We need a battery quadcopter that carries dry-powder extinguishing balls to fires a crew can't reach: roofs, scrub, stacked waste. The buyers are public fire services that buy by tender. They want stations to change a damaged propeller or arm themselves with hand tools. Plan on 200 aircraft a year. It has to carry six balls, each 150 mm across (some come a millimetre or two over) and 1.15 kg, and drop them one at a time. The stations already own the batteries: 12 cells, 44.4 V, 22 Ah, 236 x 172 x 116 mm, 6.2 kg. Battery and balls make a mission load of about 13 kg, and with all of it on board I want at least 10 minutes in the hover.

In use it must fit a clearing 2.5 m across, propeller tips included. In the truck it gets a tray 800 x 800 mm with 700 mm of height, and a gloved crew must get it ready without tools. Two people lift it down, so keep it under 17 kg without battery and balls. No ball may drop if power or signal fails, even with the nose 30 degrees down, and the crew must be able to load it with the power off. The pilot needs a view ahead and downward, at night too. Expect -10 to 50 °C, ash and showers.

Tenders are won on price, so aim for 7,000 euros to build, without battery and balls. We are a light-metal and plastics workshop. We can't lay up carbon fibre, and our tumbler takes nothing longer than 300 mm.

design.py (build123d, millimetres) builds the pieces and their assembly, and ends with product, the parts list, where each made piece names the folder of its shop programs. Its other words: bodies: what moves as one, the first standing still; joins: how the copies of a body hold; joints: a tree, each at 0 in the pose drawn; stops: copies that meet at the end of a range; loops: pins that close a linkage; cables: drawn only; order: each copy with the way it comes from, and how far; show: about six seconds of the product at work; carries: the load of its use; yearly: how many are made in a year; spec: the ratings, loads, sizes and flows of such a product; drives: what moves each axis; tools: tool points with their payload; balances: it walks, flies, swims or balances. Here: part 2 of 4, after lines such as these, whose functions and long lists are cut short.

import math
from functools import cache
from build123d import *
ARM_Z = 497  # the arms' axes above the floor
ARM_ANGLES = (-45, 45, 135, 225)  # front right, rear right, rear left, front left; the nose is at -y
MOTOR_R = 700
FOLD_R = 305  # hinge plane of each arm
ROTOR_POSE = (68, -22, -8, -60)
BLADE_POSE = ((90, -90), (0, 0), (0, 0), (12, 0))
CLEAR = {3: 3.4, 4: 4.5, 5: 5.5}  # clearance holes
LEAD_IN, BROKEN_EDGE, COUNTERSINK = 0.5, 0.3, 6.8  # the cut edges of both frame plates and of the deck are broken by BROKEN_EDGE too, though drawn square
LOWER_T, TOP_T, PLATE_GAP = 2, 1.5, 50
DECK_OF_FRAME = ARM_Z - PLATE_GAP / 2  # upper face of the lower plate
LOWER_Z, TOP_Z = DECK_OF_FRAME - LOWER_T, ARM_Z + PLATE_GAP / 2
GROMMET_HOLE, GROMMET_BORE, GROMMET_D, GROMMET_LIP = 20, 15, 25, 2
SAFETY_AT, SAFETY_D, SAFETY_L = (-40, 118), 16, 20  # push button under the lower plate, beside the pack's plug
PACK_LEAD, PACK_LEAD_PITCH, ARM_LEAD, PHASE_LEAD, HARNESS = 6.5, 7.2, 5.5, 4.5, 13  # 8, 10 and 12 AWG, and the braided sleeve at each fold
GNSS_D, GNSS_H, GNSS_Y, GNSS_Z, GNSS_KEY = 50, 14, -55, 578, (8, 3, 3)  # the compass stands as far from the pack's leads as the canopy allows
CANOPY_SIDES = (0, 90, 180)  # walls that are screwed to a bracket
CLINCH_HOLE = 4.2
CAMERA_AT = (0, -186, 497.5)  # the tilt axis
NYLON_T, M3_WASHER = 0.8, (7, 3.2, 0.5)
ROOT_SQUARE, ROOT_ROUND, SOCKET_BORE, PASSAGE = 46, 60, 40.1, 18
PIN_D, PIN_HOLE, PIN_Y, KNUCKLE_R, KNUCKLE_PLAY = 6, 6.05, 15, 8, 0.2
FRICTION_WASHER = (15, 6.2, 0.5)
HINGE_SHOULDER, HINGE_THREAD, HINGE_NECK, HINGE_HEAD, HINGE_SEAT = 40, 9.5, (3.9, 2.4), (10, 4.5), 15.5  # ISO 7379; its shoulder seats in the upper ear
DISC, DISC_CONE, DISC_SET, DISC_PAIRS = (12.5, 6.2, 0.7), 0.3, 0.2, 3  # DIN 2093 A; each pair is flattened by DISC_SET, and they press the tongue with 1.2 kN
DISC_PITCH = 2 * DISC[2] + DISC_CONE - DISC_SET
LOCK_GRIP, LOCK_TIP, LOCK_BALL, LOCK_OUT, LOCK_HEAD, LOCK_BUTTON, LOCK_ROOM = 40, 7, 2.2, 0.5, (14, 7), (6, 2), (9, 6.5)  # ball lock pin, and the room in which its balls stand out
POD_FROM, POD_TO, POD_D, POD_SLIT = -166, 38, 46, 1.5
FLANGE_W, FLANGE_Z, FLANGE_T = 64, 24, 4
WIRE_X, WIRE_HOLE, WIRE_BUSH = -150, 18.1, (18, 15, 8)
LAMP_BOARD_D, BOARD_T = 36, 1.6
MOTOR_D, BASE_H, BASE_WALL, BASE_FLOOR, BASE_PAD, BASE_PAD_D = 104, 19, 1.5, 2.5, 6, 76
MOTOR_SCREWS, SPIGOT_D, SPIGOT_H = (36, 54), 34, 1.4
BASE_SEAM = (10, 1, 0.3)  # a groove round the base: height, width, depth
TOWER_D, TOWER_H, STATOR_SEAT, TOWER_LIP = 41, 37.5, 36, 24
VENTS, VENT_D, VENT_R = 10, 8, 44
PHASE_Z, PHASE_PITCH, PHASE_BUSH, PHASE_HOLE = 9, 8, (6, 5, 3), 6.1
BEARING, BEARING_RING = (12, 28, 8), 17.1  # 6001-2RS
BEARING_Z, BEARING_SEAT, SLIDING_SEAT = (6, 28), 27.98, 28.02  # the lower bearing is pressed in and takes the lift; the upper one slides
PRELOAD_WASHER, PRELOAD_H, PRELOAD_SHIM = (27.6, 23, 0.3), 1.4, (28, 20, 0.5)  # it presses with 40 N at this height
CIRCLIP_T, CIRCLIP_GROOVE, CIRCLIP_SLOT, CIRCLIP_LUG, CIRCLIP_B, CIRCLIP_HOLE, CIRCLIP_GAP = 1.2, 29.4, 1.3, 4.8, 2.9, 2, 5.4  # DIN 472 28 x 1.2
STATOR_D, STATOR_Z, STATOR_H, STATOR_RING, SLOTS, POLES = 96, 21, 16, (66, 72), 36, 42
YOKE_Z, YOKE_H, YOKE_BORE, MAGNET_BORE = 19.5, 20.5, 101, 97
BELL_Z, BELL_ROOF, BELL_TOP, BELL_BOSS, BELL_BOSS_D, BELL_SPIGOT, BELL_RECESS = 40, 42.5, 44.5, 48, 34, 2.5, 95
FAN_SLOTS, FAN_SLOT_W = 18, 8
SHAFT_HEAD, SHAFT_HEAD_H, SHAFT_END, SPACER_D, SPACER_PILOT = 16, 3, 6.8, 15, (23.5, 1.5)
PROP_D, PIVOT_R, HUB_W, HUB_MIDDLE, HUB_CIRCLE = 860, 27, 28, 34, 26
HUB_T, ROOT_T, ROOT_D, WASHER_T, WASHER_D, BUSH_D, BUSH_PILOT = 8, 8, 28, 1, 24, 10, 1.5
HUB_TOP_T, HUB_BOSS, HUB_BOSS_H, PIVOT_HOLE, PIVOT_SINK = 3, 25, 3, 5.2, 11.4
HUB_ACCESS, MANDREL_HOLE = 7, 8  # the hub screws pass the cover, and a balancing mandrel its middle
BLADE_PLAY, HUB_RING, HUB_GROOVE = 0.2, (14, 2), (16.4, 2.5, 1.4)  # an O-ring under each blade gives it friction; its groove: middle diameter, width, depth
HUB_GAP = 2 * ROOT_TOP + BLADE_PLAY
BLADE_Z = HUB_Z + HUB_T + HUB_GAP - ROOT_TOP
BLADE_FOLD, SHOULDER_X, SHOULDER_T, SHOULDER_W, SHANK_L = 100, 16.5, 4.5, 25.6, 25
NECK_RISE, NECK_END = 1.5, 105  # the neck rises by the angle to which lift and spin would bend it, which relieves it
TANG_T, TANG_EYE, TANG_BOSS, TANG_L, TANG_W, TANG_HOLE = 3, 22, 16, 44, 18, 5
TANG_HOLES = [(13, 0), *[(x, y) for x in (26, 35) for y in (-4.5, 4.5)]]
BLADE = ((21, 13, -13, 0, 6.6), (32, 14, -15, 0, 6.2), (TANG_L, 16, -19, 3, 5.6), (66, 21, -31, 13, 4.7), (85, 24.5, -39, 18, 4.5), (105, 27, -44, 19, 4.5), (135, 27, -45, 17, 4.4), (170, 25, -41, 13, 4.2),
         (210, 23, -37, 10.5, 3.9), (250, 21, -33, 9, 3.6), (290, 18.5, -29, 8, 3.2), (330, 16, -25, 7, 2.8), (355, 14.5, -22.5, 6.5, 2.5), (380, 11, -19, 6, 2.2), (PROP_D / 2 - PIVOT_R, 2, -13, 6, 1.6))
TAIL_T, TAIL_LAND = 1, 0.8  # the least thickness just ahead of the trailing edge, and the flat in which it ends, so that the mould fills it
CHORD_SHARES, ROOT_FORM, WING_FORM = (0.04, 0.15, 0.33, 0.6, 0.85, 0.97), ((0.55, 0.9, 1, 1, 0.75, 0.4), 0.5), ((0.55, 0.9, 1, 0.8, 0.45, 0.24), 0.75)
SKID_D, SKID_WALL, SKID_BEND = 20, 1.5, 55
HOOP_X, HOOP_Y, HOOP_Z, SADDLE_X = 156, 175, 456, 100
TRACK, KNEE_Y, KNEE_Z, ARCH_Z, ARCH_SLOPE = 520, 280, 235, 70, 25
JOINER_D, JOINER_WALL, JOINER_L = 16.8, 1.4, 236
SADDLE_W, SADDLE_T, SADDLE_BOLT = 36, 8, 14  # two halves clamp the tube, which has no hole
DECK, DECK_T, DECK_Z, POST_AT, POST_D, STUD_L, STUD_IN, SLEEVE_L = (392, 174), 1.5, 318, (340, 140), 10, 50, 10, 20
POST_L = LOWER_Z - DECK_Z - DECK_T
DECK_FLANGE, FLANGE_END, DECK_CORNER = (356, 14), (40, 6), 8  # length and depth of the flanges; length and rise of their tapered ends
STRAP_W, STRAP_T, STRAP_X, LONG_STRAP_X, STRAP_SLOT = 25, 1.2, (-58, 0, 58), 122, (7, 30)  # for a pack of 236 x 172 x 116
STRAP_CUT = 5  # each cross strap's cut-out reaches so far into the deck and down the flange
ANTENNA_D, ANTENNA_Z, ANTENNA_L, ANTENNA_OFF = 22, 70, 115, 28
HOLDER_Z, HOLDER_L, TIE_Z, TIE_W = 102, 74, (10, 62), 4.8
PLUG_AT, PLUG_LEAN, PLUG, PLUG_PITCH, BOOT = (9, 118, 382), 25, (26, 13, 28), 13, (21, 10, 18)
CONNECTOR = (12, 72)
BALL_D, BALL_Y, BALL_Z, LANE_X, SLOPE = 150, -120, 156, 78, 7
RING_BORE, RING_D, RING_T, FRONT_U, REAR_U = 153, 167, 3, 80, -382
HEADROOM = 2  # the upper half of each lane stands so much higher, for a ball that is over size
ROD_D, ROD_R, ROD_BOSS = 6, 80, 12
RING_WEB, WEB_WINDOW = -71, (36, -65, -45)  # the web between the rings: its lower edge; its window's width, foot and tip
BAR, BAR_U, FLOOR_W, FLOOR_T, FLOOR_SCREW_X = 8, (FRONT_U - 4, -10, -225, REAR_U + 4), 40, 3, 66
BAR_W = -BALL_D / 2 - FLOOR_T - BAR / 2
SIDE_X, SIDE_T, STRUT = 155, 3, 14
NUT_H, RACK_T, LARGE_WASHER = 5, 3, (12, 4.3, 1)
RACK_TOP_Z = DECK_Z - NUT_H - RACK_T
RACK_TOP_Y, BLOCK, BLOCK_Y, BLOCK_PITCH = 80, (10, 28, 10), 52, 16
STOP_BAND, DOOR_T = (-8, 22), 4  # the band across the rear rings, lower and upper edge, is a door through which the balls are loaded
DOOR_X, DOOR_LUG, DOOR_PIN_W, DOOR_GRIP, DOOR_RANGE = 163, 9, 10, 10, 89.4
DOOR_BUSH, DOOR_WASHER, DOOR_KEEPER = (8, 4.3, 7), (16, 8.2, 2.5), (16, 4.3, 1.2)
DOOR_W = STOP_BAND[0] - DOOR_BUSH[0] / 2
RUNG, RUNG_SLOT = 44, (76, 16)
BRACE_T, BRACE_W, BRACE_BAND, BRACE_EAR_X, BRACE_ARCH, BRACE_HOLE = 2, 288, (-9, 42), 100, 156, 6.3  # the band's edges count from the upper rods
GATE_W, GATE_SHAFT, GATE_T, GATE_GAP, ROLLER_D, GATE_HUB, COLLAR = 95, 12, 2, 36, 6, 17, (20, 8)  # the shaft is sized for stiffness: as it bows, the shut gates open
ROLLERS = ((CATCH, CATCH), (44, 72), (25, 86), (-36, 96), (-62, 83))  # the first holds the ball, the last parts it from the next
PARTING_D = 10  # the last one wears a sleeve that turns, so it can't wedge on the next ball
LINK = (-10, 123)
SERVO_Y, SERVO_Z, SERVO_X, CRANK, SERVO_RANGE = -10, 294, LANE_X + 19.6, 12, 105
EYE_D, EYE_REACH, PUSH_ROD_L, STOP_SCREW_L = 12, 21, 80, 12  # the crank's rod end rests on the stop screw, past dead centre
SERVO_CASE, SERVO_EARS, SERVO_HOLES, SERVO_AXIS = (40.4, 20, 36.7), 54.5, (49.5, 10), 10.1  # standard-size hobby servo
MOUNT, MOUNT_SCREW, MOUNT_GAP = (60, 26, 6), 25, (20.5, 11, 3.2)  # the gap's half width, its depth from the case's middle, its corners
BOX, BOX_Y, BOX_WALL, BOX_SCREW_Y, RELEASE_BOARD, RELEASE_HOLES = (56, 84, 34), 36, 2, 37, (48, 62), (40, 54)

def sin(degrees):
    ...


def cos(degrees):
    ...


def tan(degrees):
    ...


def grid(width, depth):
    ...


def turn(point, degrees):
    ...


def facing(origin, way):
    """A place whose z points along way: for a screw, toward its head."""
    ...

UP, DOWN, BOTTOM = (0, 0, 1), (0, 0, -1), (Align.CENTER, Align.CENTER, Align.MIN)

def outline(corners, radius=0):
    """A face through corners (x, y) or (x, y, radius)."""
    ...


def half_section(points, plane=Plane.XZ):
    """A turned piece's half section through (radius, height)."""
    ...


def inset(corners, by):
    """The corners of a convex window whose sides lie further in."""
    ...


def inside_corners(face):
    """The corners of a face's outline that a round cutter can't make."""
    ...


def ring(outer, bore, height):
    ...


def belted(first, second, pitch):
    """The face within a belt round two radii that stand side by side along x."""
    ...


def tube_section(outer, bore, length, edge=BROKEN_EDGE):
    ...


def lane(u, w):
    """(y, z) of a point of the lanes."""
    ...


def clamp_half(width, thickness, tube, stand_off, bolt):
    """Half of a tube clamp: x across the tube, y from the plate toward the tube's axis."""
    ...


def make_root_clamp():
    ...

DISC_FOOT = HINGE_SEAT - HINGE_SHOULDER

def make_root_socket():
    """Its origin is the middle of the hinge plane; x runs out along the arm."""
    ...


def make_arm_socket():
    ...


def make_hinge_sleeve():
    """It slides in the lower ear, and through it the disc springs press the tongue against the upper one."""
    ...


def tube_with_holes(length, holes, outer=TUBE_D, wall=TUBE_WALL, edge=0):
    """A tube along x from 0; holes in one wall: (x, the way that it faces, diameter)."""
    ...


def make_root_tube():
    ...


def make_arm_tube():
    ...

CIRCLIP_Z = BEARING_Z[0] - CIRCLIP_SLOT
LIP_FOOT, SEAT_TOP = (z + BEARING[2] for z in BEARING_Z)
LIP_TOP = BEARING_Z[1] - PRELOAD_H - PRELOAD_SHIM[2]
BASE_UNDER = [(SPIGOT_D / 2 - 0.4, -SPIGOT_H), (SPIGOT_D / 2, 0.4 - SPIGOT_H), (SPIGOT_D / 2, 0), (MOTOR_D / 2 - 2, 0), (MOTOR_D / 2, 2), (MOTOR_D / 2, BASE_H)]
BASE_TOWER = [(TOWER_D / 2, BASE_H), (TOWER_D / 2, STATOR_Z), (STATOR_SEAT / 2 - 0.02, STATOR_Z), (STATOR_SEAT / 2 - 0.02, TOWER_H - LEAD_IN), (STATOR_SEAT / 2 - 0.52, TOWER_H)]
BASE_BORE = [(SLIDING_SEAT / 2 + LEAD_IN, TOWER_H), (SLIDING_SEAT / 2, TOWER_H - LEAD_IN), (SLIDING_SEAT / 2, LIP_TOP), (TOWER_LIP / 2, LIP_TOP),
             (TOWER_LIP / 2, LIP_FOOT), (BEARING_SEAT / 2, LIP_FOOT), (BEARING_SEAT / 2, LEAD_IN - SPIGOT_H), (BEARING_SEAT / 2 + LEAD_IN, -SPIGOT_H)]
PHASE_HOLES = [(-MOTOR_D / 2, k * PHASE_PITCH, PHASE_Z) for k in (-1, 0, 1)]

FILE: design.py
def make_motor_base():
    with BuildPart() as part:
        revolve(half_section(BASE_UNDER + BASE_TOWER + BASE_BORE), Axis.Z)
        for floor, inner in ((BASE_PAD, TOWER_D), (BASE_FLOOR, BASE_PAD_D)):
            with BuildSketch(Plane.XY.offset(floor)):
                Circle(MOTOR_D / 2 - BASE_WALL)
                Circle(inner / 2, mode=Mode.SUBTRACT)
            extrude(amount=BASE_H, mode=Mode.SUBTRACT)
        with Locations((0, 0, CIRCLIP_Z)):
            Cylinder(CIRCLIP_GROOVE / 2, CIRCLIP_SLOT, align=BOTTOM, mode=Mode.SUBTRACT)
        with BuildSketch(Plane.XY.offset(BASE_SEAM[0])):
            Circle(MOTOR_D / 2 + 1)
            Circle(MOTOR_D / 2 - BASE_SEAM[2], mode=Mode.SUBTRACT)
        extrude(amount=BASE_SEAM[1], mode=Mode.SUBTRACT)
        with GridLocations(*MOTOR_SCREWS, 2, 2):
            Hole(2)  # M4
        with PolarLocations(VENT_R, VENTS, 180 / VENTS):
            Hole(VENT_D / 2)
        with Locations(*[facing(p, (-1, 0, 0)) for p in PHASE_HOLES]):
            Hole(PHASE_HOLE / 2, 4)
    return part.part


def make_stator_core():
    with BuildPart() as part:
        with BuildSketch():
            Circle(STATOR_RING[1] / 2)
            Circle(STATOR_RING[0] / 2, mode=Mode.SUBTRACT)
            Circle(TOWER_D / 2)
            with PolarLocations((TOWER_D + STATOR_RING[0]) / 4, 6):
                Rectangle(15, 3)
            with PolarLocations((STATOR_RING[1] + STATOR_D) / 4, SLOTS):
                Rectangle(14, 3)
                with Locations((6.5, 0)):
                    Rectangle(3, 6)  # tooth tips
            Circle(STATOR_D / 2, mode=Mode.INTERSECT)
            Circle(STATOR_SEAT / 2, mode=Mode.SUBTRACT)
        extrude(amount=STATOR_H)
    return part.part


def make_stator_winding():
    with BuildPart() as part:
        with BuildSketch(Plane.XY.offset(-3)):
            with PolarLocations((STATOR_RING[1] + STATOR_D) / 4 - 0.5, SLOTS):
                Rectangle(9, 6)
        extrude(amount=STATOR_H + 6)
        with BuildSketch(Plane.XY.offset(-4.5)):
            Circle(42)
            Circle(38, mode=Mode.SUBTRACT)  # the links between the coils
        extrude(amount=2)
        with BuildSketch():
            with PolarLocations((STATOR_RING[1] + STATOR_D) / 4, SLOTS):
                Rectangle(14, 3)
        extrude(amount=STATOR_H, mode=Mode.SUBTRACT)
    return part.part


def make_magnet_ring():
    with BuildPart() as part:
        with BuildSketch():
            Circle(MOTOR_D / 2)
            Circle(YOKE_BORE / 2, mode=Mode.SUBTRACT)
        extrude(amount=YOKE_H)
        with BuildSketch(Plane.XY.offset(STATOR_Z - YOKE_Z)):
            with PolarLocations(MAGNET_BORE / 2 + 1.1, POLES):
                Rectangle(2.2, 6)
        extrude(amount=STATOR_H)
    return part.part


BELL_LIP = BELL_Z - BELL_SPIGOT
BELL_UNDER = [(YOKE_BORE / 2 - 0.42, BELL_LIP), (YOKE_BORE / 2 - 0.02, BELL_LIP + 0.4), (YOKE_BORE / 2 - 0.02, BELL_Z), (MOTOR_D / 2, BELL_Z), (MOTOR_D / 2, BELL_TOP - 1)]
BELL_CROWN = [(MOTOR_D / 2 - 1, BELL_TOP), (BELL_BOSS_D / 2 + BELL_BOSS - BELL_TOP, BELL_TOP), (BELL_BOSS_D / 2, BELL_BOSS)]
BELL_BORE = [(BEARING[0] / 2 + LEAD_IN, BELL_BOSS), (BEARING[0] / 2, BELL_BOSS - LEAD_IN), (BEARING[0] / 2, BELL_ROOF), (BELL_RECESS / 2, BELL_ROOF), (BELL_RECESS / 2, BELL_LIP)]


def make_motor_bell():
    with BuildPart() as part:
        revolve(half_section(BELL_UNDER + BELL_CROWN + BELL_BORE), Axis.Z)
        with Locations((0, 0, BELL_LIP)):
            with PolarLocations(YOKE_BORE / 2, FAN_SLOTS):
                Box(12, FAN_SLOT_W, BELL_ROOF - BELL_LIP, align=BOTTOM, mode=Mode.SUBTRACT)  # they pump air up through the stator
        with PolarLocations(HUB_CIRCLE / 2, 4, 45):
            Hole(1.5)  # M3
    return part.part


SHAFT_SECTION = [(2.5, SHAFT_END), (BEARING[0] / 2 - LEAD_IN, SHAFT_END), (BEARING[0] / 2, SHAFT_END + LEAD_IN), (BEARING[0] / 2, BELL_ROOF - 1), (BEARING[0] / 2 + 0.022, BELL_ROOF), (BEARING[0] / 2 + 0.022, BELL_BOSS),
                 (SHAFT_HEAD / 2 - 0.02, BELL_BOSS), (SHAFT_HEAD / 2 - 0.02, BELL_BOSS + SHAFT_HEAD_H - LEAD_IN), (SHAFT_HEAD / 2 - 0.52, BELL_BOSS + SHAFT_HEAD_H)]
SHAFT_TAP = 14


def make_motor_shaft():
    with BuildPart() as part:
        revolve(half_section(SHAFT_SECTION + [(0, BELL_BOSS + SHAFT_HEAD_H), (0, SHAFT_END + SHAFT_TAP), (2.5, SHAFT_END + SHAFT_TAP)]), Axis.Z)  # M5 in the lower end
    return part.part


def sleeve(section):
    with BuildPart() as part:
        revolve(half_section(section), Axis.Z)
    return part.part


BEARING_SPACER = tube_section(SPACER_D, 12.2, BEARING_Z[1] - LIP_FOOT)
PILOT_Z = (LIP_TOP - LIP_FOOT) / 2  # a collar there centres the spacer in the tower until the shaft comes
BEARING_SPACER[3:3] = [(SPACER_D / 2, PILOT_Z), (SPACER_PILOT[0] / 2, PILOT_Z), (SPACER_PILOT[0] / 2, PILOT_Z + SPACER_PILOT[1]), (SPACER_D / 2, PILOT_Z + SPACER_PILOT[1])]
BELL_SPACER = tube_section(SPACER_D, 12.2, BELL_ROOF - SEAT_TOP)
BLADE_BUSH = tube_section(BUSH_D - 0.05, 5.1, HUB_GAP + 2 * BUSH_PILOT)


def make_bearing_spacer():
    return sleeve(BEARING_SPACER)


def make_bell_spacer():
    return sleeve(BELL_SPACER)


def make_bearing_inner():
    return ring(BEARING_RING, BEARING[0], BEARING[2])


def make_bearing_outer():
    return ring(BEARING[1], BEARING_RING + 0.1, BEARING[2])


def make_preload_washer():
    outer, bore, thickness = PRELOAD_WASHER
    wave = (PRELOAD_H - thickness) / 2
    rims = [Edge.make_spline([(*turn((d / 2, 0), a), wave + wave * cos(3 * a)) for a in range(0, 360, 10)], periodic=True) for d in (bore, outer)]
    with BuildPart() as part:
        extrude(Face.make_surface_from_curves(*rims), amount=thickness, dir=UP)
    return part.part


def make_circlip():
    outer = CIRCLIP_GROOVE / 2
    reach, across = outer - CIRCLIP_LUG + CIRCLIP_HOLE, CIRCLIP_GAP / 2 + CIRCLIP_HOLE
    lug = math.degrees(math.asin(across / reach))
    with BuildPart() as part:
        with BuildSketch() as flat:
            Circle(outer + CIRCLIP_B)
            with Locations((0, -0.2 * CIRCLIP_B)):
                Circle(outer - 0.8 * CIRCLIP_B, mode=Mode.SUBTRACT)
            with Locations(Rot(0, 0, lug) * Pos(-CIRCLIP_GAP / 4, -outer)):
                Rectangle(2 * CIRCLIP_HOLE + CIRCLIP_GAP / 2, 2 * CIRCLIP_LUG)
            mirror(about=Plane.YZ)
            Circle(outer, mode=Mode.INTERSECT)
            Rectangle(CIRCLIP_GAP, 2 * outer, align=(Align.CENTER, Align.MAX), mode=Mode.SUBTRACT)
            fillet(flat.vertices(), 0.2 * CIRCLIP_B)
            with Locations(*[(s * across, -reach * cos(lug)) for s in (-1, 1)]):
                Circle(CIRCLIP_HOLE / 2, mode=Mode.SUBTRACT)  # for the pliers
        extrude(amount=CIRCLIP_T)
    return part.part


# ================================================================ propellers
def make_hub_plate():
    with BuildPart() as part:
        with BuildSketch() as plan:
            SlotCenterToCenter(2 * PIVOT_R, HUB_W)
            Circle(HUB_MIDDLE / 2)
            fillet([v for v in plan.vertices() if abs(math.hypot(v.X, v.Y) - HUB_MIDDLE / 2) < 0.01 and abs(v.Y) > 1], 8)
        extrude(amount=HUB_T)
        Hole(SHAFT_HEAD / 2)
        with Locations((-PIVOT_R, 0, HUB_T), (PIVOT_R, 0, HUB_T)):
            CounterBoreHole(2.5, BUSH_D / 2, BUSH_PILOT)  # M5, under the bush's pilot
        with BuildSketch(Plane.XY.offset(HUB_T)):
            with Locations((-PIVOT_R, 0), (PIVOT_R, 0)):
                Circle((HUB_GROOVE[0] + HUB_GROOVE[1]) / 2)
                Circle((HUB_GROOVE[0] - HUB_GROOVE[1]) / 2, mode=Mode.SUBTRACT)
        extrude(amount=-HUB_GROOVE[2], mode=Mode.SUBTRACT)
        with Locations((0, 0, HUB_T)):
            with PolarLocations(HUB_CIRCLE / 2, 4, 45):
                CounterSinkHole(CLEAR[3] / 2, COUNTERSINK / 2, counter_sink_angle=90)
    return part.part


def make_hub_cover():
    with BuildPart() as part:
        with BuildSketch():
            SlotCenterToCenter(2 * PIVOT_R, HUB_W)
        extrude(amount=HUB_TOP_T)
        with Locations((-PIVOT_R, 0, HUB_TOP_T), (PIVOT_R, 0, HUB_TOP_T)):
            Cone(HUB_BOSS / 2, HUB_BOSS / 2 - HUB_BOSS_H, HUB_BOSS_H, align=BOTTOM)
        with Locations((-PIVOT_R, 0, HUB_TOP_T + HUB_BOSS_H), (PIVOT_R, 0, HUB_TOP_T + HUB_BOSS_H)):
            CounterSinkHole(PIVOT_HOLE / 2, PIVOT_SINK / 2, counter_sink_angle=90)
        with Locations(*[facing((x, 0, 0), DOWN) for x in (-PIVOT_R, PIVOT_R)]):
            Hole(BUSH_D / 2, BUSH_PILOT)
        with PolarLocations(HUB_CIRCLE / 2, 4, 45):
            Hole(HUB_ACCESS / 2)
        Hole(MANDREL_HOLE / 2)
    return part.part


def make_blade_bush():
    return sleeve(BLADE_BUSH)


@cache
def make_blade_tang():
    """Its origin is the pivot. The mould shuts on the boss's faces and holds it by the bore."""
    with BuildPart() as part:
        extrude(belted(TANG_EYE / 2, TANG_W / 2, TANG_L - TANG_W / 2), amount=TANG_T / 2, both=True)
        Cylinder(TANG_BOSS / 2, ROOT_T)
        Hole(BUSH_D / 2)
        with Locations(*TANG_HOLES):
            Hole(TANG_HOLE / 2)
    return part.part


def coning(x):
    return max(min(x, NECK_END) - TANG_L, 0) * tan(NECK_RISE)


def aerofoil(x, lead, trail, angle, thickness, hand):
    """One blade section: a round nose, a nearly flat face and a blunt tail, raised toward the leading edge by the pitch angle."""
    form, upper = ROOT_FORM if x <= TANG_L else WING_FORM
    fuller = max(TAIL_T - form[-1] * thickness, 0)  # thin sections are filled out toward the tail
    point = lambda f, high: Vector(x, hand * (lead + f * (trail - lead)), (lead + f * (trail - lead)) * tan(angle) + coning(x) + high)
    sides = [Edge.make_spline([point(0, 0), *(point(f, share * (h * thickness + fuller * f ** 3)) for f, h in zip(CHORD_SHARES, form)), point(1, share * TAIL_LAND)],
                              parameters=[0, 0.08, 0.2, 0.36, 0.6, 0.84, 0.965, 1]) for share in (upper, upper - 1)]
    return Wire([*sides, Edge.make_line(sides[0] @ 1, sides[1] @ 1)])


@cache
def wing(hand):
    return Solid.make_loft([aerofoil(*station, hand) for station in BLADE])


@cache
def blade_body(hand):
    """Its origin is the pivot; x runs out to the tip, and hand 1 leads with its +y edge."""
    r, aerofoils = ROOT_D / 2, wing(hand)
    with BuildPart() as part:
        with BuildSketch():
            add(outline([(-r, -r, r - 0.01), (SHANK_L, -r, 2), (SHANK_L, r, 2), (-r, r, r - 0.01)]))
        extrude(amount=ROOT_T / 2, both=True, taper=1)
        with BuildSketch(Plane.XY.offset(ROOT_T / 2)):
            with Locations((SHOULDER_X + SHOULDER_T / 2, 0)):
                Rectangle(SHOULDER_T, SHOULDER_W)
        extrude(amount=3, taper=1)  # the shoulder that ends the fold
        add(aerofoils)
    return part.part


def blade(hand):
    body, tang = blade_body(hand), make_blade_tang()
    with BuildPart() as part:
        add(body)
        add(tang, mode=Mode.SUBTRACT)
        Hole(TANG_BOSS / 2)
    return part.part


def make_blade_ccw():
    return blade(1)


def make_blade_cw():
    return blade(-1)


# ================================================================ landing frame and deck
def skid_corners():
    """The corners of the right frame's centre line, from the middle of the front hoop to the middle of the rear one."""
    low = SKID_D / 2 + SKID_BEND
    heel = low - SKID_BEND * tan(45 + ARCH_SLOPE / 2)
    half = [(0, -HOOP_Y, HOOP_Z), (HOOP_X, -HOOP_Y, HOOP_Z), (TRACK / 2, -KNEE_Y, KNEE_Z), (TRACK / 2, -KNEE_Y, heel), (TRACK / 2, (ARCH_Z - heel) / tan(ARCH_SLOPE) - KNEE_Y, ARCH_Z)]
    return half + [(x, -y, z) for x, y, z in reversed(half)]


def make_skid_frame():
    with BuildPart() as part:
        with BuildLine() as path:
            FilletPolyline(*skid_corners(), radius=SKID_BEND)
        with BuildSketch(Plane(origin=skid_corners()[0], z_dir=(1, 0, 0))):
            Circle(SKID_D / 2)
            Circle(SKID_D / 2 - SKID_WALL, mode=Mode.SUBTRACT)
        sweep(path=path.wire())
    return part.part


def make_skid_joiner():
    return tube_with_holes(JOINER_L, [], JOINER_D, JOINER_WALL)


def make_skid_saddle():
    return clamp_half(SADDLE_W, SADDLE_T, SKID_D, LOWER_Z - HOOP_Z, SADDLE_BOLT)


def rod_with_taps(outer, length, thread, depth, edge=BROKEN_EDGE):
    """A round rod along z from 0, tapped at both ends."""
    with BuildPart() as part:
        Cylinder(outer / 2, length, align=BOTTOM)
        if edge:
            chamfer(part.edges().filter_by(GeomType.CIRCLE), edge)
        with Locations(facing((0, 0, 0), DOWN), facing((0, 0, length), UP)):
            Hole(thread / 2, depth)
    return part.part


POST_TAP, ROD_TAP, ROLLER_TAP = 14, 11, 9


def make_deck_post():
    return rod_with_taps(POST_D, POST_L, 4, POST_TAP)


def deck_flat():
    """The deck between its bends."""
    with BuildSketch() as flat:
        RectangleRounded(DECK[0], DECK[1] - 4 * DECK_T, DECK_CORNER)
        with GridLocations(2 * LONG_STRAP_X, 0, 2, 1):
            SlotOverall(STRAP_SLOT[1] + 3, STRAP_SLOT[0], rotation=90, mode=Mode.SUBTRACT)
        with GridLocations(*POST_AT, 2, 2):
            Circle(CLEAR[4] / 2, mode=Mode.SUBTRACT)
    return flat.sketch


def deck_flange():
    """One flange in (x, z), from the end of its bend down."""
    x, foot, (run, rise) = DECK_FLANGE[0] / 2, DECK_T - DECK_FLANGE[1], FLANGE_END
    half = [(x, -DECK_T), (x, foot + rise, 2), (x - run, foot)]
    return outline(half + [(-a, *rest) for a, *rest in reversed(half)])


def make_deck():
    """The flanges carry the pack's weight to the posts; the cross straps pass through their bends."""
    t, edge = DECK_T, DECK[1] / 2
    with BuildPart() as part:
        extrude(deck_flat(), amount=t)
        with BuildSketch(Plane.YZ):
            with Locations((edge - 2 * t, -t)):
                Circle(2 * t)
                Circle(t, mode=Mode.SUBTRACT)
                Rectangle(2 * t, 2 * t, align=(Align.MIN, Align.MIN), mode=Mode.INTERSECT)
        extrude(amount=DECK_FLANGE[0] / 2, both=True)
        extrude(Plane.XZ.offset(-edge) * deck_flange(), amount=t)
        mirror(about=Plane.XZ)
        with Locations(*[(x, s * edge, t) for x in STRAP_X for s in (-1, 1)]):
            Box(STRAP_SLOT[1], 2 * STRAP_CUT, 2 * STRAP_CUT, mode=Mode.SUBTRACT)
    return part.part


def webbing(corners):
    """A slack loop of strap along a centre line through corners (x, y, radius); its width runs along z."""
    with BuildPart() as part:
        with BuildSketch():
            add(outline(corners))
            offset(amount=STRAP_T / 2)
            add(offset(outline(corners), -STRAP_T / 2, mode=Mode.PRIVATE), mode=Mode.SUBTRACT)
        extrude(amount=STRAP_W / 2, both=True)
    return part.part


def make_cross_strap():
    """Round the deck from front to rear; its y = 0 is the deck's underside."""
    edge, under = DECK[1] / 2 - STRAP_CUT + STRAP_T / 2, -1.5 * STRAP_T - 0.1
    return webbing([(-edge, under, 1.2), (edge, under, 1.2), (edge, 20, 8), (20, 32, 120), (-45, 66, 36), (-edge, 58, 22)])


def make_long_strap():
    """Through the deck's two slots, which lie at the pack's ends."""
    x = LONG_STRAP_X - (STRAP_SLOT[0] - STRAP_T) / 2
    return webbing([(-x, -STRAP_T / 2, 1.5), (x, -STRAP_T / 2, 1.5), (x, 8, 8), (x + 30, 30, 12), (x - 16, 46, 40), (60, 24, 120), (0, 7, 120), (-x, 7, 4)])


def make_antenna_holder():
    """z runs up the leg, whose axis is the origin; the antenna stands at +x."""
    with BuildPart() as part:
        with BuildSketch():
            with Locations((ANTENNA_OFF / 2 - 2, 0)):
                Rectangle(ANTENNA_OFF - 12, 16)
            Circle(SKID_D / 2, mode=Mode.SUBTRACT)
        extrude(amount=HOLDER_L)
        with BuildSketch(Plane.XY.offset(16)):
            with Locations((ANTENNA_OFF, 0)):
                Circle(ANTENNA_D / 2 + 2.5)
        extrude(amount=38)
        with Locations((ANTENNA_OFF + ANTENNA_D / 2 + 4, 0, 24)):
            Box(10, 12, 12)  # boss of the set screw
        with Locations((ANTENNA_OFF, 0)):
            Hole(ANTENNA_D / 2 + 0.2)
        with Locations(*[(SKID_D / 2 + 3.5, 0, z) for z in TIE_Z]):
            Box(2, 20, TIE_W + 1, mode=Mode.SUBTRACT)  # tunnels for the cable ties
        with Locations(facing((ANTENNA_OFF + ANTENNA_D / 2 + 9, 0, 24), (1, 0, 0))):
            Hole(2, 10)  # heat-set insert
    return part.part


def make_antenna():
    with BuildPart() as part:
        Cylinder(ANTENNA_D / 2, ANTENNA_L, align=BOTTOM)
        Cylinder(ANTENNA_D / 2 + 2, 24, align=BOTTOM)
        fillet(part.edges().sort_by(Axis.Z)[-1], 3)
    return part.part


def make_cable_tie():
    r = SKID_D / 2
    with BuildPart() as part:
        with BuildSketch():
            add(outline([(-r - 1.2, -r - 1.2, r + 1.2), (r + 3.7, -r - 1.2, 3), (r + 3.7, r + 1.2, 3), (-r - 1.2, r + 1.2, r + 1.19)]))
            add(outline([(-r, -r, r), (r + 2.5, -r, 1.8), (r + 2.5, r, 1.8), (-r, r, r - 0.01)]), mode=Mode.SUBTRACT)
            with Locations((-r - 3, 0)):
                Rectangle(5, 6)  # head
            with Locations((-r - 8, 0)):
                Rectangle(8, 1.2)  # cut tail
        extrude(amount=TIE_W / 2, both=True)
    return part.part


def make_pack_plug():
    with BuildPart() as part:
        with BuildSketch():
            add(outline([(-PLUG[0] / 2, -PLUG[1] / 2, 1), (PLUG[0] / 2, -PLUG[1] / 2, 5), (PLUG[0] / 2, PLUG[1] / 2, 5), (-PLUG[0] / 2, PLUG[1] / 2, 1)]))  # keyed by its round side
        extrude(amount=-PLUG[2])
        with Locations(*[facing((x, 0, -PLUG[2]), DOWN) for x in (-PLUG_PITCH / 2, PLUG_PITCH / 2)]):
            Hole(4, 12)
    return part.part


def make_plug_boot():
    """Shrunk over the plug's solder cups and both leads."""
    with BuildPart() as part:
        for wall, mode in ((0, Mode.ADD), (0.8, Mode.SUBTRACT)):
            for z, (width, depth, _) in ((0, PLUG), (BOOT[2], BOOT)):
                with BuildSketch(Plane.XY.offset(z)):
                    RectangleRounded(width - 2 * wall, depth - 2 * wall, 4 - wall)
            loft(mode=mode)
    return part.part


def tie_round(first, second, pitch):
    """A cable tie round two diameters that stand side by side along x."""
    with BuildPart() as part:
        with BuildSketch():
            for band, mode in ((1.2, Mode.ADD), (0, Mode.SUBTRACT)):
                add(belted(first / 2 + band, second / 2 + band, pitch), mode=mode)
            with Locations((pitch + second / 2 + 3, 0)):
                Rectangle(5, 6)  # head
        extrude(amount=TIE_W)
    return part.part


def make_lead_tie():
    """Drawn tight round both pack leads, it stops a pull at their grommet."""
    return tie_round(PACK_LEAD, PACK_LEAD, PACK_LEAD_PITCH)


def make_connector_tie():
    return tie_round(POST_D, CONNECTOR[0], (POST_D + CONNECTOR[0]) / 2)


def make_rack_connector():
    r, length = CONNECTOR[0] / 2, CONNECTOR[1]
    half = [(0, 0), (r - 2, 0), (r - 0.5, 8), (r - 0.5, length / 2 - 9), (r, length / 2 - 9)]
    return sleeve(half + [(x, length - z) for x, z in reversed(half)])


# ================================================================ ball rack
RODS = [(s * LANE_X + dx, w + HEADROOM * (w > 0)) for s in (-1, 1) for dx, w in (turn((ROD_R, 0), a) for a in (45, 135, 225, 315))]
RING_SCREWS = [(s * LANE_X, BAR_W) for s in (-1, 1)]
MOUNT_X, MOUNT_Y = SERVO_X + MOUNT[2] / 2, SERVO_Y + SERVO_AXIS - SERVO_CASE[0] / 2
MOUNT_SCREWS = [(s * MOUNT_X, MOUNT_Y + k * MOUNT_SCREW / 2) for s in (-1, 1) for k in (-1, 1)]
BLOCKS = grid(2 * SIDE_X - BLOCK[0], 2 * BLOCK_Y)
BOX_SCREWS = [(0, BOX_Y + s * BOX_SCREW_Y) for s in (-1, 1)]
SIDE_SCREWS = [(s * BLOCK_Y + k * BLOCK_PITCH / 2, RACK_TOP_Z - BLOCK[2] / 2) for s in (-1, 1) for k in (-1, 1)]
SIDE_BOLTS = [lane(u, BAR_W) for u in BAR_U] + [lane(0, GATE_W)]
BRACE_BLOCKS = [(s * BRACE_EAR_X, RACK_TOP_Y - BLOCK[0] / 2) for s in (-1, 1)]
BRACE_SCREWS = [(x + k * BLOCK_PITCH / 2, RACK_TOP_Z - BLOCK[2] / 2) for x, _ in BRACE_BLOCKS for k in (-1, 1)]
# While the gate is shut, the crank lies 12 degrees past dead centre, and the balls' push holds its rod end against a stop screw.
CRANK_RISE = RACK_TOP_Z + RACK_T - STOP_SCREW_L - EYE_D / 2 - SERVO_Z
CRANK_YZ = (SERVO_Y - math.sqrt(CRANK ** 2 - CRANK_RISE ** 2), SERVO_Z + CRANK_RISE)
STOP_SCREWS = [(s * LANE_X, CRANK_YZ[0]) for s in (-1, 1)]


def make_rack_top():
    x, y, ear = SIDE_X + SIDE_T, RACK_TOP_Y, POST_AT[0] / 2 + 9
    half = [(ear, -y, 8), (ear, 20 - y, 8), (x, 26 - y, 8), (x, y - 26, 8), (ear, y - 20, 8), (ear, y, 8)]
    with BuildPart() as part:
        with BuildSketch():
            add(outline(half + [(-a, -b, r) for a, b, r in half]))
            for near, far in ((22 - y, CRANK_YZ[0] - 8), (CRANK_YZ[0] + 8, y - 22)):
                with Locations((-64, (near + far) / 2), (64, (near + far) / 2)):
                    RectangleRounded(56, far - near, 10, mode=Mode.SUBTRACT)
            with Locations((-125, 0), (125, 0)):
                RectangleRounded(28, 2 * y - 56, 10, mode=Mode.SUBTRACT)
            with Locations((0, -36)):
                RectangleRounded(48, 54, 10, mode=Mode.SUBTRACT)
        extrude(amount=RACK_T)
        with GridLocations(*POST_AT, 2, 2):
            Hole(CLEAR[4] / 2)
        with Locations(*BLOCKS, *BRACE_BLOCKS, *MOUNT_SCREWS, *BOX_SCREWS, *STOP_SCREWS):
            Hole(CLEAR[3] / 2)
    return part.part


def make_rack_side():
    """A truss, drawn in the aircraft's (y, z)."""
    top, y, chord = RACK_TOP_Z, RACK_TOP_Y, BAR_W + 2
    edge = [(-y, top, 2), (-y, top - 48, 8), (*lane(10, GATE_W + 12), 8), (*lane(FRONT_U + 10, BAR_W - 13), 6), (*lane(BAR_U[1], BAR_W - 8), 60), (*lane(REAR_U - 6, BAR_W - 8), 6), (*lane(REAR_U + 2, BAR_W + 30), 30), (*lane(REAR_U + 10, 30), 12), (y, top - 16, 10), (y, top, 2)]
    nose, heel, tail, crown = lane(FRONT_U - 4, chord), lane(0, GATE_W - 4), lane(REAR_U + 4, chord), lane(REAR_U + 18, 24)
    foot, mid, fore, aft = lane(BAR_U[1], chord), lane(BAR_U[2], chord), (10 - y, top - 60), (y - 8, top - 18)
    with BuildPart() as part:
        with BuildSketch():
            add(outline(edge))
            for window in ([nose, foot, fore, heel], [foot, mid, fore], [mid, aft, (10 - y, top - 10), fore], [mid, tail, crown, aft]):
                add(outline(inset(window, STRUT / 2), 5), mode=Mode.SUBTRACT)
        extrude(amount=SIDE_T)
        with Locations(*SIDE_BOLTS):
            Hole(CLEAR[4] / 2)
        with Locations(*SIDE_SCREWS):
            Hole(CLEAR[3] / 2)
    return part.part


def make_rack_brace():
    """Drawn in the aircraft's (x, z). The four upper rods pass through it, so the lanes can't sway."""
    level = lambda w: BALL_Z + (RACK_TOP_Y + BRACE_T / 2 - BALL_Y) * tan(SLOPE) + w / cos(SLOPE)
    rods = [(x, level(w)) for x, w in RODS if w > 0]
    (low, high), inner, outer = (rods[0][1] + edge for edge in BRACE_BAND), BRACE_EAR_X - BLOCK[1] / 2, BRACE_EAR_X + BLOCK[1] / 2
    half = [(BRACE_W / 2, low, 2), (BRACE_W / 2, low + 18, 12), (outer, high, 12), (outer, RACK_TOP_Z, 2), (inner, RACK_TOP_Z, 2), (inner, high, 8)]
    with BuildPart() as part:
        with BuildSketch():
            add(outline(half + [(-x, z, r) for x, z, r in reversed(half)]))
            with Locations((-LANE_X, level(HEADROOM)), (LANE_X, level(HEADROOM))):
                Circle(BRACE_ARCH / 2, mode=Mode.SUBTRACT)
            with Locations(*rods):
                Circle(BRACE_HOLE / 2, mode=Mode.SUBTRACT)
        extrude(amount=BRACE_T)
        with Locations(*BRACE_SCREWS):
            Hole(CLEAR[3] / 2)
    return part.part


def make_corner_block():
    with BuildPart() as part:
        Box(*BLOCK)
        Hole(1.5)  # M3
        with Locations(Plane.YZ):
            with Locations((-BLOCK_PITCH / 2, 0), (BLOCK_PITCH / 2, 0)):
                Hole(1.5)
    return part.part


DOOR_POSTS, DOOR_PIN, DOOR_EYE = [(s * DOOR_X, DOOR_W) for s in (-1, 1)], (DOOR_X, DOOR_PIN_W), (DOOR_X - 24, 0)  # the door turns on the left post and lies on the right one


def ring_plate(lugs=()):
    lanes, (width, foot, tip) = [(s * LANE_X, HEADROOM / 2) for s in (-1, 1)], WEB_WINDOW
    with BuildPart() as part:
        with BuildSketch() as plan:
            with Locations(*lanes):
                SlotCenterToCenter(HEADROOM, RING_D, rotation=90)
            with Locations(*[(x, w + 2) for x, w in RING_SCREWS]):
                RectangleRounded(40, 14, 6)
            with Locations((0, RING_WEB)):
                Rectangle(2 * LANE_X, -RING_WEB, align=(Align.CENTER, Align.MIN))
            with Locations(*RODS):
                Circle(ROD_BOSS / 2)
            if lugs:
                add(lugs)
            fillet(inside_corners(plan.faces()[0]), 2.5)
        extrude(amount=RING_T)
        with BuildSketch():
            with Locations(*lanes):
                SlotCenterToCenter(HEADROOM, RING_BORE, rotation=90)
            add(outline([(-width / 2, foot), (width / 2, foot), (0, tip)], 2.5))
        extrude(amount=RING_T, mode=Mode.SUBTRACT)
        with Locations(*RODS, *RING_SCREWS):
            Hole(1.6)
    return part.part


def make_front_rings():
    return ring_plate()


def make_rear_rings():
    lugs = [outline([(x, DOOR_W - DOOR_LUG, 6), (x, top + DOOR_LUG, 6), (s * LANE_X, top + DOOR_LUG), (s * LANE_X, DOOR_W - DOOR_LUG)])
            for s, x, top in ((-1, -DOOR_X - DOOR_LUG, DOOR_W), (1, DOOR_X + DOOR_LUG, DOOR_PIN_W))]
    rings = ring_plate(lugs)
    with BuildPart() as part:
        add(rings)
        with Locations(*DOOR_POSTS):
            Hole(CLEAR[4] / 2)
        with Locations(DOOR_PIN):
            Hole(PIN_D / 2 + 0.05)
    return part.part


def make_loading_door():
    """Drawn like the ring plates, in (x, w)."""
    (low, high), x, foot = STOP_BAND, DOOR_X + DOOR_LUG, DOOR_W - DOOR_LUG
    with BuildPart() as part:
        extrude(outline([(-x, foot, 8), (DOOR_LUG - DOOR_X, foot, 8), (DOOR_LUG - DOOR_X, low, 4), (x, low, 3), (x, high, 8), (-x, high, 16)]), amount=DOOR_T)
        with Locations(DOOR_POSTS[0]):
            Hole(DOOR_BUSH[0] / 2 + 0.1)
        with Locations(DOOR_PIN):
            Hole(PIN_D / 2 + 0.1)
        with Locations(DOOR_EYE):
            Hole(1.5)  # for the pin's lanyard
    return part.part


def make_lane_rod():
    return rod_with_taps(ROD_D, FRONT_U - REAR_U, 3, ROD_TAP, 0)


def make_gate_shaft():
    return rod_with_taps(GATE_SHAFT, 2 * SIDE_X, 4, ROD_TAP, 0)


def make_cross_bar():
    """x runs across the rack, y along the lane."""
    with BuildPart() as part:
        Box(2 * SIDE_X, BAR, BAR)
        with Locations(*[facing((s * SIDE_X, 0, 0), (s, 0, 0)) for s in (-1, 1)]):
            Hole(2, ROD_TAP)  # M4
        with Locations((-FLOOR_SCREW_X, 0), (FLOOR_SCREW_X, 0)):
            Hole(1.5)  # M3, floor
        with Locations(Plane.XZ):
            with Locations((-LANE_X, 0), (LANE_X, 0)):
                Hole(1.5)  # M3, ring plate
    return part.part


FLOOR_SCREWS = [(s * FLOOR_SCREW_X, -u) for u in BAR_U for s in (-1, 1)]

def make_lane_floor():
    """Two strips on which the balls roll, tied by two rungs; its y is -u."""
    rungs = ((0, -BAR_U[1] - 20), (0, -BAR_U[2]))
    with BuildPart() as part:
        with BuildSketch() as plan:
            with Locations(*[(s * LANE_X, -(FRONT_U + REAR_U) / 2) for s in (-1, 1)]):
                Rectangle(FLOOR_W, FRONT_U - REAR_U - 1)
            with Locations(*rungs):
                Rectangle(2 * LANE_X, RUNG)
            fillet([v for v in plan.vertices() if abs(v.X) < LANE_X and 2 - FRONT_U < v.Y < -REAR_U - 2], 6)
            with Locations(*rungs):
                SlotOverall(*RUNG_SLOT, mode=Mode.SUBTRACT)
        extrude(amount=FLOOR_T)
        with Locations(*[(x, y, FLOOR_T) for x, y in FLOOR_SCREWS]):
            CounterSinkHole(CLEAR[3] / 2, COUNTERSINK / 2, counter_sink_angle=90)
    return part.part


def make_gate_plate():
    """Drawn in (u, w) about the gate's shaft."""
    (a, b, c, d, e), link = [(u, w - GATE_W) for u, w in ROLLERS], (LINK[0], LINK[1] - GATE_W)
    edge = [(a[0] - 2, a[1] - 5, 4), (a[0] + 9, a[1] - 2, 4), (b[0] + 5, b[1] + 4, 20), (c[0] + 5, c[1] + 6, 20), (link[0] + 5, link[1] + 7, 5), (link[0] - 7, link[1] + 5, 5), (d[0] - 2, d[1] + 8, 12),
            (e[0] - 8, e[1] + 2, 4), (e[0] - 2, e[1] - 7, 4), (d[0] + 2, d[1] - 9, 30), (0, -11, 60), (c[0] - 3, c[1] - 6, 30), (b[0] - 5, b[1] - 3, 30)]
    with BuildPart() as part:
        extrude(outline(edge), amount=GATE_T)
        with Locations(a, b, c, d, e, link):
            Hole(1.6)
        Hole(GATE_HUB / 2 - 1)
    return part.part


def make_gate_roller():
    return rod_with_taps(ROLLER_D, GATE_GAP, 3, ROLLER_TAP)


PARTING_SLEEVE = tube_section(PARTING_D, ROLLER_D + 0.2, GATE_GAP - 1)


def make_parting_sleeve():
    return sleeve(PARTING_SLEEVE)


HUB_HALF = GATE_GAP / 2 + GATE_T + 0.5
GATE_HUB_SECTION = [(GATE_SHAFT / 2 + 0.1, -HUB_HALF), (GATE_HUB / 2 - 1.33, -HUB_HALF), (GATE_HUB / 2 - 1.03, 0.3 - HUB_HALF), (GATE_HUB / 2 - 1.03, -GATE_GAP / 2), (GATE_HUB / 2, -GATE_GAP / 2)]
GATE_HUB_SECTION += [(r, -z) for r, z in reversed(GATE_HUB_SECTION)]
COLLAR_SECTION = tube_section(COLLAR[0], GATE_SHAFT + 0.1, COLLAR[1], LEAD_IN)


def make_gate_hub():
    return sleeve(GATE_HUB_SECTION)


def make_shaft_collar():
    with BuildPart() as part:
        revolve(half_section(COLLAR_SECTION), Axis.Z)
        with Locations(facing((COLLAR[0] / 2, 0, COLLAR[1] / 2), (1, 0, 0))):
            Hole(1.5, COLLAR[0] / 2)  # M3
    return part.part


def mount_outline():
    w, h, top, (gap, deep, r) = MOUNT[0] / 2, SERVO_CASE[1] / 2, RACK_TOP_Z - SERVO_Z, MOUNT_GAP
    return outline([(-w, top), (-w, -h), (-gap, -h), (-gap, deep, r), (gap, deep, r), (gap, -h), (w, -h), (w, top)])


def make_servo_mount():
    """x runs along the servo's case, y up."""
    with BuildPart() as part:
        extrude(mount_outline(), amount=MOUNT[2] / 2, both=True)
        with GridLocations(*SERVO_HOLES, 2, 2):
            Hole(1.5)  # M3
        with Locations(*[facing((s * MOUNT_SCREW / 2, RACK_TOP_Z - SERVO_Z, 0), (0, 1, 0)) for s in (-1, 1)]):
            Hole(1.5, MOUNT[1] / 2)
    return part.part


def make_servo_case():
    """z = 0 is the underside of the ears, and z the output's axis."""
    mid = SERVO_AXIS - SERVO_CASE[0] / 2
    with BuildPart() as part:
        with BuildSketch(Plane.XY.offset(10)):
            with Locations((mid, 0)):
                RectangleRounded(SERVO_CASE[0], SERVO_CASE[1], 1.5)
        extrude(amount=-SERVO_CASE[2])
        with BuildSketch():
            with Locations((mid, 0)):
                RectangleRounded(SERVO_EARS, SERVO_CASE[1], 1.6)
                with GridLocations(*SERVO_HOLES, 2, 2):
                    Circle(2.2, mode=Mode.SUBTRACT)
        extrude(amount=2.5)
        with Locations((0, 0, 10), (-8, 0, 10)):
            Cylinder(6.5, 1.6, align=BOTTOM)
        with Locations((0, 0, 11.6)):
            Hole(3, 2)
    return part.part


def make_servo_output():
    """The splined output with its aluminium horn and screw."""
    with BuildPart() as part:
        with Locations((0, 0, 9.6)):
            Cylinder(2.95, 8.6, align=BOTTOM)
        with BuildSketch(Plane.XY.offset(12.1)):
            Circle(5.5)
            SlotCenterPoint((CRANK / 2, 0), (CRANK, 0), 7)
            with Locations((CRANK, 0)):
                Circle(1.5, mode=Mode.SUBTRACT)  # M3
        extrude(amount=4.5)
    return part.part


def make_rod_end():
    """The eye's bore runs along y and its shank down -z."""
    with BuildPart() as part:
        Cylinder(EYE_D / 2, 4.5, rotation=(90, 0, 0))
        with Locations((0, 0, -EYE_REACH)):
            Cylinder(3.25, 16, align=BOTTOM)
        with BuildSketch(Plane.XY.offset(-EYE_REACH)):
            RegularPolygon(3.5, 6, major_radius=False)
        extrude(amount=3)
        with Locations(facing((0, 0, -EYE_REACH), DOWN)):
            Hole(1.5, 10)
        Sphere(4, mode=Mode.SUBTRACT)
    return part.part


def make_rod_end_ball():
    with BuildPart() as part:
        Sphere(3.97)
        Box(8, 6, 8, mode=Mode.INTERSECT)
        Cylinder(1.5, 6, rotation=(90, 0, 0), mode=Mode.SUBTRACT)
    return part.part


BOARD_LIFT = 6


def make_release_box():
    """Open at the top, where the rack's top plate shuts it; z = 0 is its underside."""
    with BuildPart() as part:
        with BuildSketch():
            RectangleRounded(BOX[0], BOX[1], 4)
        extrude(amount=BOX[2])
        with BuildSketch(Plane.XY.offset(BOX_WALL)):
            RectangleRounded(BOX[0] - 2 * BOX_WALL, BOX[1] - 2 * BOX_WALL, 2)
            with Locations(*[(0, s * (BOX_SCREW_Y + 2)) for s in (-1, 1)]):
                SlotOverall(12, 8, rotation=90, mode=Mode.SUBTRACT)
        extrude(amount=BOX[2], mode=Mode.SUBTRACT)
        with GridLocations(*RELEASE_HOLES, 2, 2):
            Cylinder(3.5, BOARD_LIFT, align=BOTTOM)
        with Locations(*[(x, y, BOARD_LIFT) for x, y in grid(*RELEASE_HOLES)]):
            Hole(2, 5)  # heat-set inserts
        with Locations(*[(0, s * BOX_SCREW_Y, BOX[2]) for s in (-1, 1)]):
            Hole(2, 7)
        with Locations((0, -12, BOX[2]), (0, 14, BOX[2])):
            Box(BOX[0], 8, 16, mode=Mode.SUBTRACT)  # notches for the leads
        with Locations((0, 0)):
            Hole(1.5)  # drain
    return part.part


def make_release_board():
    with BuildPart() as part:
        Box(*RELEASE_BOARD, BOARD_T, align=BOTTOM)
        with GridLocations(*RELEASE_HOLES, 2, 2):
            Hole(1.6)
    return part.part


def make_ball():
    with BuildPart() as part:
        Sphere(BALL_D / 2)
    return part.part


# ================================================================ standard parts
SOCKET_AF = {3: 2.5, 4: 3, 5: 4}


@cache
def make_screw(standard, d, length):
    head, height = {"ISO4762": ({3: 5.5, 4: 7, 5: 8.5}[d], d), "ISO7380": (1.9 * d, 0.55 * d), "ISO10642": (2.24 * d, 0)}[standard]
    r, h, tip = d / 2, head / 2, 0.12 * d
    crown = {"ISO4762": [(r, 0), (h, 0), (h, 0.9 * d), (h - 0.1 * d, d)], "ISO7380": [(r, 0), (h, 0), (h, 0.15 * height), (0.9 * h, 0.4 * height), (0.45 * h, height)], "ISO10642": [(r, r - h), (h, 0)]}[standard]
    with BuildPart() as part:
        revolve(half_section([(0, -length), (r - tip, -length), (r, tip - length), *crown, (0, height)]), Axis.Z)
        with BuildSketch(Plane.XY.offset(height)):
            RegularPolygon(SOCKET_AF[d] / 2 * (1 if standard == "ISO4762" else 0.8), 6, major_radius=False)
        extrude(amount=-0.4 * d, mode=Mode.SUBTRACT)
    return part.part


@cache
def make_lock_nut(d):
    flats, body, height = {3: (5.5, 2.4, 4), 4: (7, 3.2, NUT_H)}[d]
    with BuildPart() as part:
        with BuildSketch():
            RegularPolygon(flats / 2, 6, major_radius=False)
        extrude(amount=body)
        Cylinder(0.47 * flats, height, align=BOTTOM)
        Hole(d / 2)
    return part.part


def make_stud(d, length):
    with BuildPart() as part:
        Cylinder(d / 2, length, align=(Align.CENTER, Align.CENTER, Align.MAX))
    return part.part


def make_plain_nut():
    with BuildPart() as part:
        with BuildSketch():
            RegularPolygon(2.75, 6, major_radius=False)
        extrude(amount=2.4)
        Hole(1.5)
    return part.part


def make_o_ring(bore, cord):
    with BuildPart() as part:
        Torus((bore + cord) / 2, cord / 2)
    return part.part


def make_clinch_nut():
    return sleeve([(1.5, -0.9), (CLINCH_HOLE / 2, -0.9), (CLINCH_HOLE / 2, 0), (3.15, 0), (3.15, 1.5), (1.5, 1.5)])


def make_insert():
    return sleeve([(1.5, -4), (2, -4), (2, 0), (1.5, 0)])


def make_shoulder_screw():
    return sleeve([(0, -7), (1.5, -7), (1.5, 0), (2, 0), (2, 4), (3.5, 4), (3.5, 7), (1.2, 7), (1.2, 5), (0, 5)])


def make_hinge_pin():
    """A shoulder screw; z = 0 is the end of its shoulder."""
    (neck, neck_l), (head, head_h), top = HINGE_NECK, HINGE_HEAD, HINGE_SHOULDER + HINGE_HEAD[1]
    with BuildPart() as part:
        revolve(half_section([(0, -HINGE_THREAD), (2, -HINGE_THREAD), (2.5, 0.5 - HINGE_THREAD), (2.5, -neck_l), (neck / 2, -neck_l), (neck / 2, 0), (PIN_D / 2, 0), (PIN_D / 2, HINGE_SHOULDER),
                              (head / 2, HINGE_SHOULDER), (head / 2, top - 0.4), (head / 2 - 0.4, top), (0, top)]), Axis.Z)
        with BuildSketch(Plane.XY.offset(top)):
            RegularPolygon(1.5, 6, major_radius=False)
        extrude(amount=-head_h / 2, mode=Mode.SUBTRACT)
    return part.part


def make_disc_spring():
    outer, bore, thickness = DISC
    return sleeve([(outer / 2, 0), (outer / 2, thickness), (bore / 2, thickness + DISC_CONE), (bore / 2, DISC_CONE)])


BUTTON_R, BUTTON_TOP = LOCK_BUTTON[0] / 2, LOCK_HEAD[1] + LOCK_BUTTON[1]
BUTTON_SECTION = [(0, 3), (BUTTON_R + 1, 3), (BUTTON_R + 1, 4), (BUTTON_R, 4), (BUTTON_R, BUTTON_TOP, 0.6), (0, BUTTON_TOP)]  # its collar keeps it in the head


def make_lock_pin(grip):
    """z = 0 is under the head. Two balls stand out beyond the grip, and lock it, until the button is pressed."""
    r, (head, head_h), length = PIN_D / 2, LOCK_HEAD, grip + LOCK_TIP
    with BuildPart() as part:
        revolve(half_section([(0, -length), (r - 1, -length), (r, 1 - length), (r, 0), (head / 2 - 2, 0), (head / 2 - 2, head_h - 3), (head / 2, head_h - 2.5), (head / 2, head_h, 1), (0, head_h)]), Axis.Z)
        revolve(half_section(BUTTON_SECTION), Axis.Z, mode=Mode.SUBTRACT)
        with Locations(facing((0, 0, -grip - LOCK_BALL / 2), (1, 0, 0))):
            Hole(LOCK_BALL / 2 + 0.03)
    return part.part


def make_lock_ball():
    with BuildPart() as part:
        Sphere(LOCK_BALL / 2)
    return part.part


def make_lock_button():
    return sleeve(BUTTON_SECTION)


def make_stop_pin():
    return sleeve([(0, 0), (1.2, 0), (1.5, 0.3), (1.5, 9.7), (1.2, 10), (0, 10)])


def make_grommet():
    with BuildPart() as part:
        with Locations((0, 0, GROMMET_LIP / 2), (0, 0, -LOWER_T - GROMMET_LIP / 2)):
            Cylinder(GROMMET_D / 2, GROMMET_LIP)
        fillet(part.edges(), 0.4 * GROMMET_LIP)
        with Locations((0, 0, -LOWER_T / 2)):
            Cylinder(GROMMET_HOLE / 2, LOWER_T)
        Hole(GROMMET_BORE / 2)
        fillet(part.edges().filter_by(GeomType.CIRCLE).filter_by(lambda e: abs(e.radius - GROMMET_BORE / 2) < 0.01), 0.2 * GROMMET_LIP)
    return part.part


def make_module(size, radius=3):
    with BuildPart() as part:
        with BuildSketch():
            RectangleRounded(size[0], size[1], radius)
        extrude(amount=size[2])
    return part.part


def make_safety_switch():
    """z = 0 is the upper face of its flange; the button looks down."""
    r = SAFETY_D / 2
    return sleeve([(0, -5), (r - 2, -5), (r - 2, -2), (r + 2, -2), (r + 2, 0), (r - 0.1, 0), (r - 0.1, SAFETY_L), (0, SAFETY_L)])


def make_gnss_antenna():
    with BuildPart() as part:
        revolve(half_section([(0, 0), (GNSS_D / 2, 0), (GNSS_D / 2, GNSS_H, 6), (0, GNSS_H)]), Axis.Z)
        with Locations((0, GNSS_D / 2, 0)):
            Box(*GNSS_KEY, align=(Align.CENTER, Align.MAX, Align.MIN), mode=Mode.SUBTRACT)  # the notch marks its tail
    return part.part


# ================================================================ places
ARMS = [Rot(0, 0, a) * Pos(0, 0, ARM_Z) for a in ARM_ANGLES]
FOLDS = [arm * Pos(FOLD_R, 0, 0) for arm in ARMS]
PODS = [arm * Pos(MOTOR_R, 0, 0) for arm in ARMS]
MOTORS = [pod * Pos(0, 0, FLANGE_Z) for pod in PODS]
ROTORS = [pod * Rot(0, 0, pose - a) for pod, pose, a in zip(PODS, ROTOR_POSE, ARM_ANGLES)]
BELLS = [rotor * Pos(0, 0, FLANGE_Z) for rotor in ROTORS]
PIVOTS = [[rotor * Rot(0, 0, 180 * k) * Pos(PIVOT_R, 0, BLADE_Z) for k in (0, 1)] for rotor in ROTORS]
ALL_PIVOTS = [pivot for pair in PIVOTS for pivot in pair]
ROOTS = [[pivot * Rot(0, 0, fold) for pivot, fold in zip(pair, folds)] for pair, folds in zip(PIVOTS, BLADE_POSE)]
LOCKS = [fold * facing((0, -PIN_Y, -ROOT_SQUARE / 2), DOWN) for fold in FOLDS]
# Nested pairs of disc springs, cone against cone; they are drawn unloaded, at the pitch to which they are pressed.
DISCS = [facing((0, PIN_Y, DISC_FOOT + (pair + 0.5) * DISC_PITCH + nest * DISC[2]), UP if pair % 2 else DOWN) * Pos(0, 0, -(DISC[2] + DISC_CONE) / 2) for pair in range(DISC_PAIRS) for nest in (-0.5, 0.5)]
CAPS = [pod * Location(Plane(origin=(POD_TO, 0, 0), x_dir=(0, 0, -1), z_dir=(1, 0, 0))) for pod in PODS]
WALLS = [Rot(0, 0, a) * Pos(0, 0, DECK_OF_FRAME) for a in CANOPY_SIDES]
CAMERA = Pos(*CAMERA_AT)
LEG = Pos(-TRACK / 2, -KNEE_Y, HOLDER_Z)
PLUG_PLACE = Pos(*PLUG_AT) * Rot(0, -PLUG_LEAN, 0)
LANES = Pos(0, BALL_Y, BALL_Z) * Rot(SLOPE, 0, 0)  # its y is -u, its z is w
DOWN_LANE, OFF_FLOOR = (0, -cos(SLOPE), -sin(SLOPE)), (0, -sin(SLOPE), cos(SLOPE))
SIDES = (-1, 1)
LINK_YZ, SERVO_YZ = lane(*LINK), (SERVO_Y, SERVO_Z)
ROD_EYES = math.dist(LINK_YZ, CRANK_YZ)
ROD_WAY = (0, (LINK_YZ[0] - CRANK_YZ[0]) / ROD_EYES, (LINK_YZ[1] - CRANK_YZ[1]) / ROD_EYES)
CRANK_WAY = (0, CRANK_YZ[0] - SERVO_Y, CRANK_RISE)
BOX_PLACE = Pos(0, BOX_Y, RACK_TOP_Z - BOX[2])


def across(x, yz, side):
    """On an axis across the rack, pointing to that side."""
    return facing((x, *yz), (side, 0, 0))


def on_ring(u):
    """A ring plate's place: x across, y along w, z down the lane."""
    return LANES * Pos(0, -u, 0) * Rot(90, 0, 0)


REAR_FACE = on_ring(REAR_U - RING_T)
DOOR_FRONT = DOOR_WASHER[2]
DOOR_LOCK = REAR_FACE * facing((*DOOR_PIN, -DOOR_FRONT - DOOR_T), DOWN)


def lock_balls(pin, grip):
    return [pin * facing((s * (PIN_D / 2 + LOCK_OUT - LOCK_BALL / 2), 0, -grip - LOCK_BALL / 2), (s, 0, 0)) for s in SIDES]


def servo_place(side, x_dir=(0, 1, 0)):
    return Location(Plane(origin=(side * SERVO_X, *SERVO_YZ), x_dir=x_dir, z_dir=(-side, 0, 0)))


SERVO_FIXINGS = [servo_place(s) * Pos(SERVO_AXIS - SERVO_CASE[0] / 2 + x, y, 2.5) for s in SIDES for x, y in grid(*SERVO_HOLES)]


def rod_end_places(side):
    return [Location(Plane(origin=(side * LANE_X, *yz), x_dir=Vector(1, 0, 0).cross(Vector(ROD_WAY)), z_dir=Vector(ROD_WAY) * way)) for yz, way in ((CRANK_YZ, -1), (LINK_YZ, 1))]


def gate_plate_place(x):
    return Location(Plane(origin=(x + GATE_T / 2, *lane(0, GATE_W)), x_dir=DOWN_LANE, z_dir=(-1, 0, 0)))


if __name__ == "__main__":
    m3x6, m3x8, m3x10 = (make_screw("ISO7380", 3, length) for length in (6, 8, 10))
    m4x10, m4x12 = (make_screw("ISO7380", 4, length) for length in (10, 12))
    m3_washer, plain_nut, hub_ring, wire_bush, phase_bush = ring(*M3_WASHER), make_plain_nut(), make_o_ring(*HUB_RING), ring(*WIRE_BUSH), ring(*PHASE_BUSH)
    m3_nut, m4_nut, clinch_nut, insert = make_lock_nut(3), make_lock_nut(4), make_clinch_nut(), make_insert()
    clamp, root_tube, root_socket, arm_socket, arm_tube = make_root_clamp(), make_root_tube(), make_root_socket(), make_arm_socket(), make_arm_tube()
    hinge_pin, hinge_sleeve, disc, friction_washer, lock_pin, lock_button, lock_ball = make_hinge_pin(), make_hinge_sleeve(), make_disc_spring(), ring(*FRICTION_WASHER), make_lock_pin(LOCK_GRIP), make_lock_button(), make_lock_ball()
    preload_washer, preload_shim, tang, parting_sleeve = make_preload_washer(), ring(*PRELOAD_SHIM), make_blade_tang(), make_parting_sleeve()
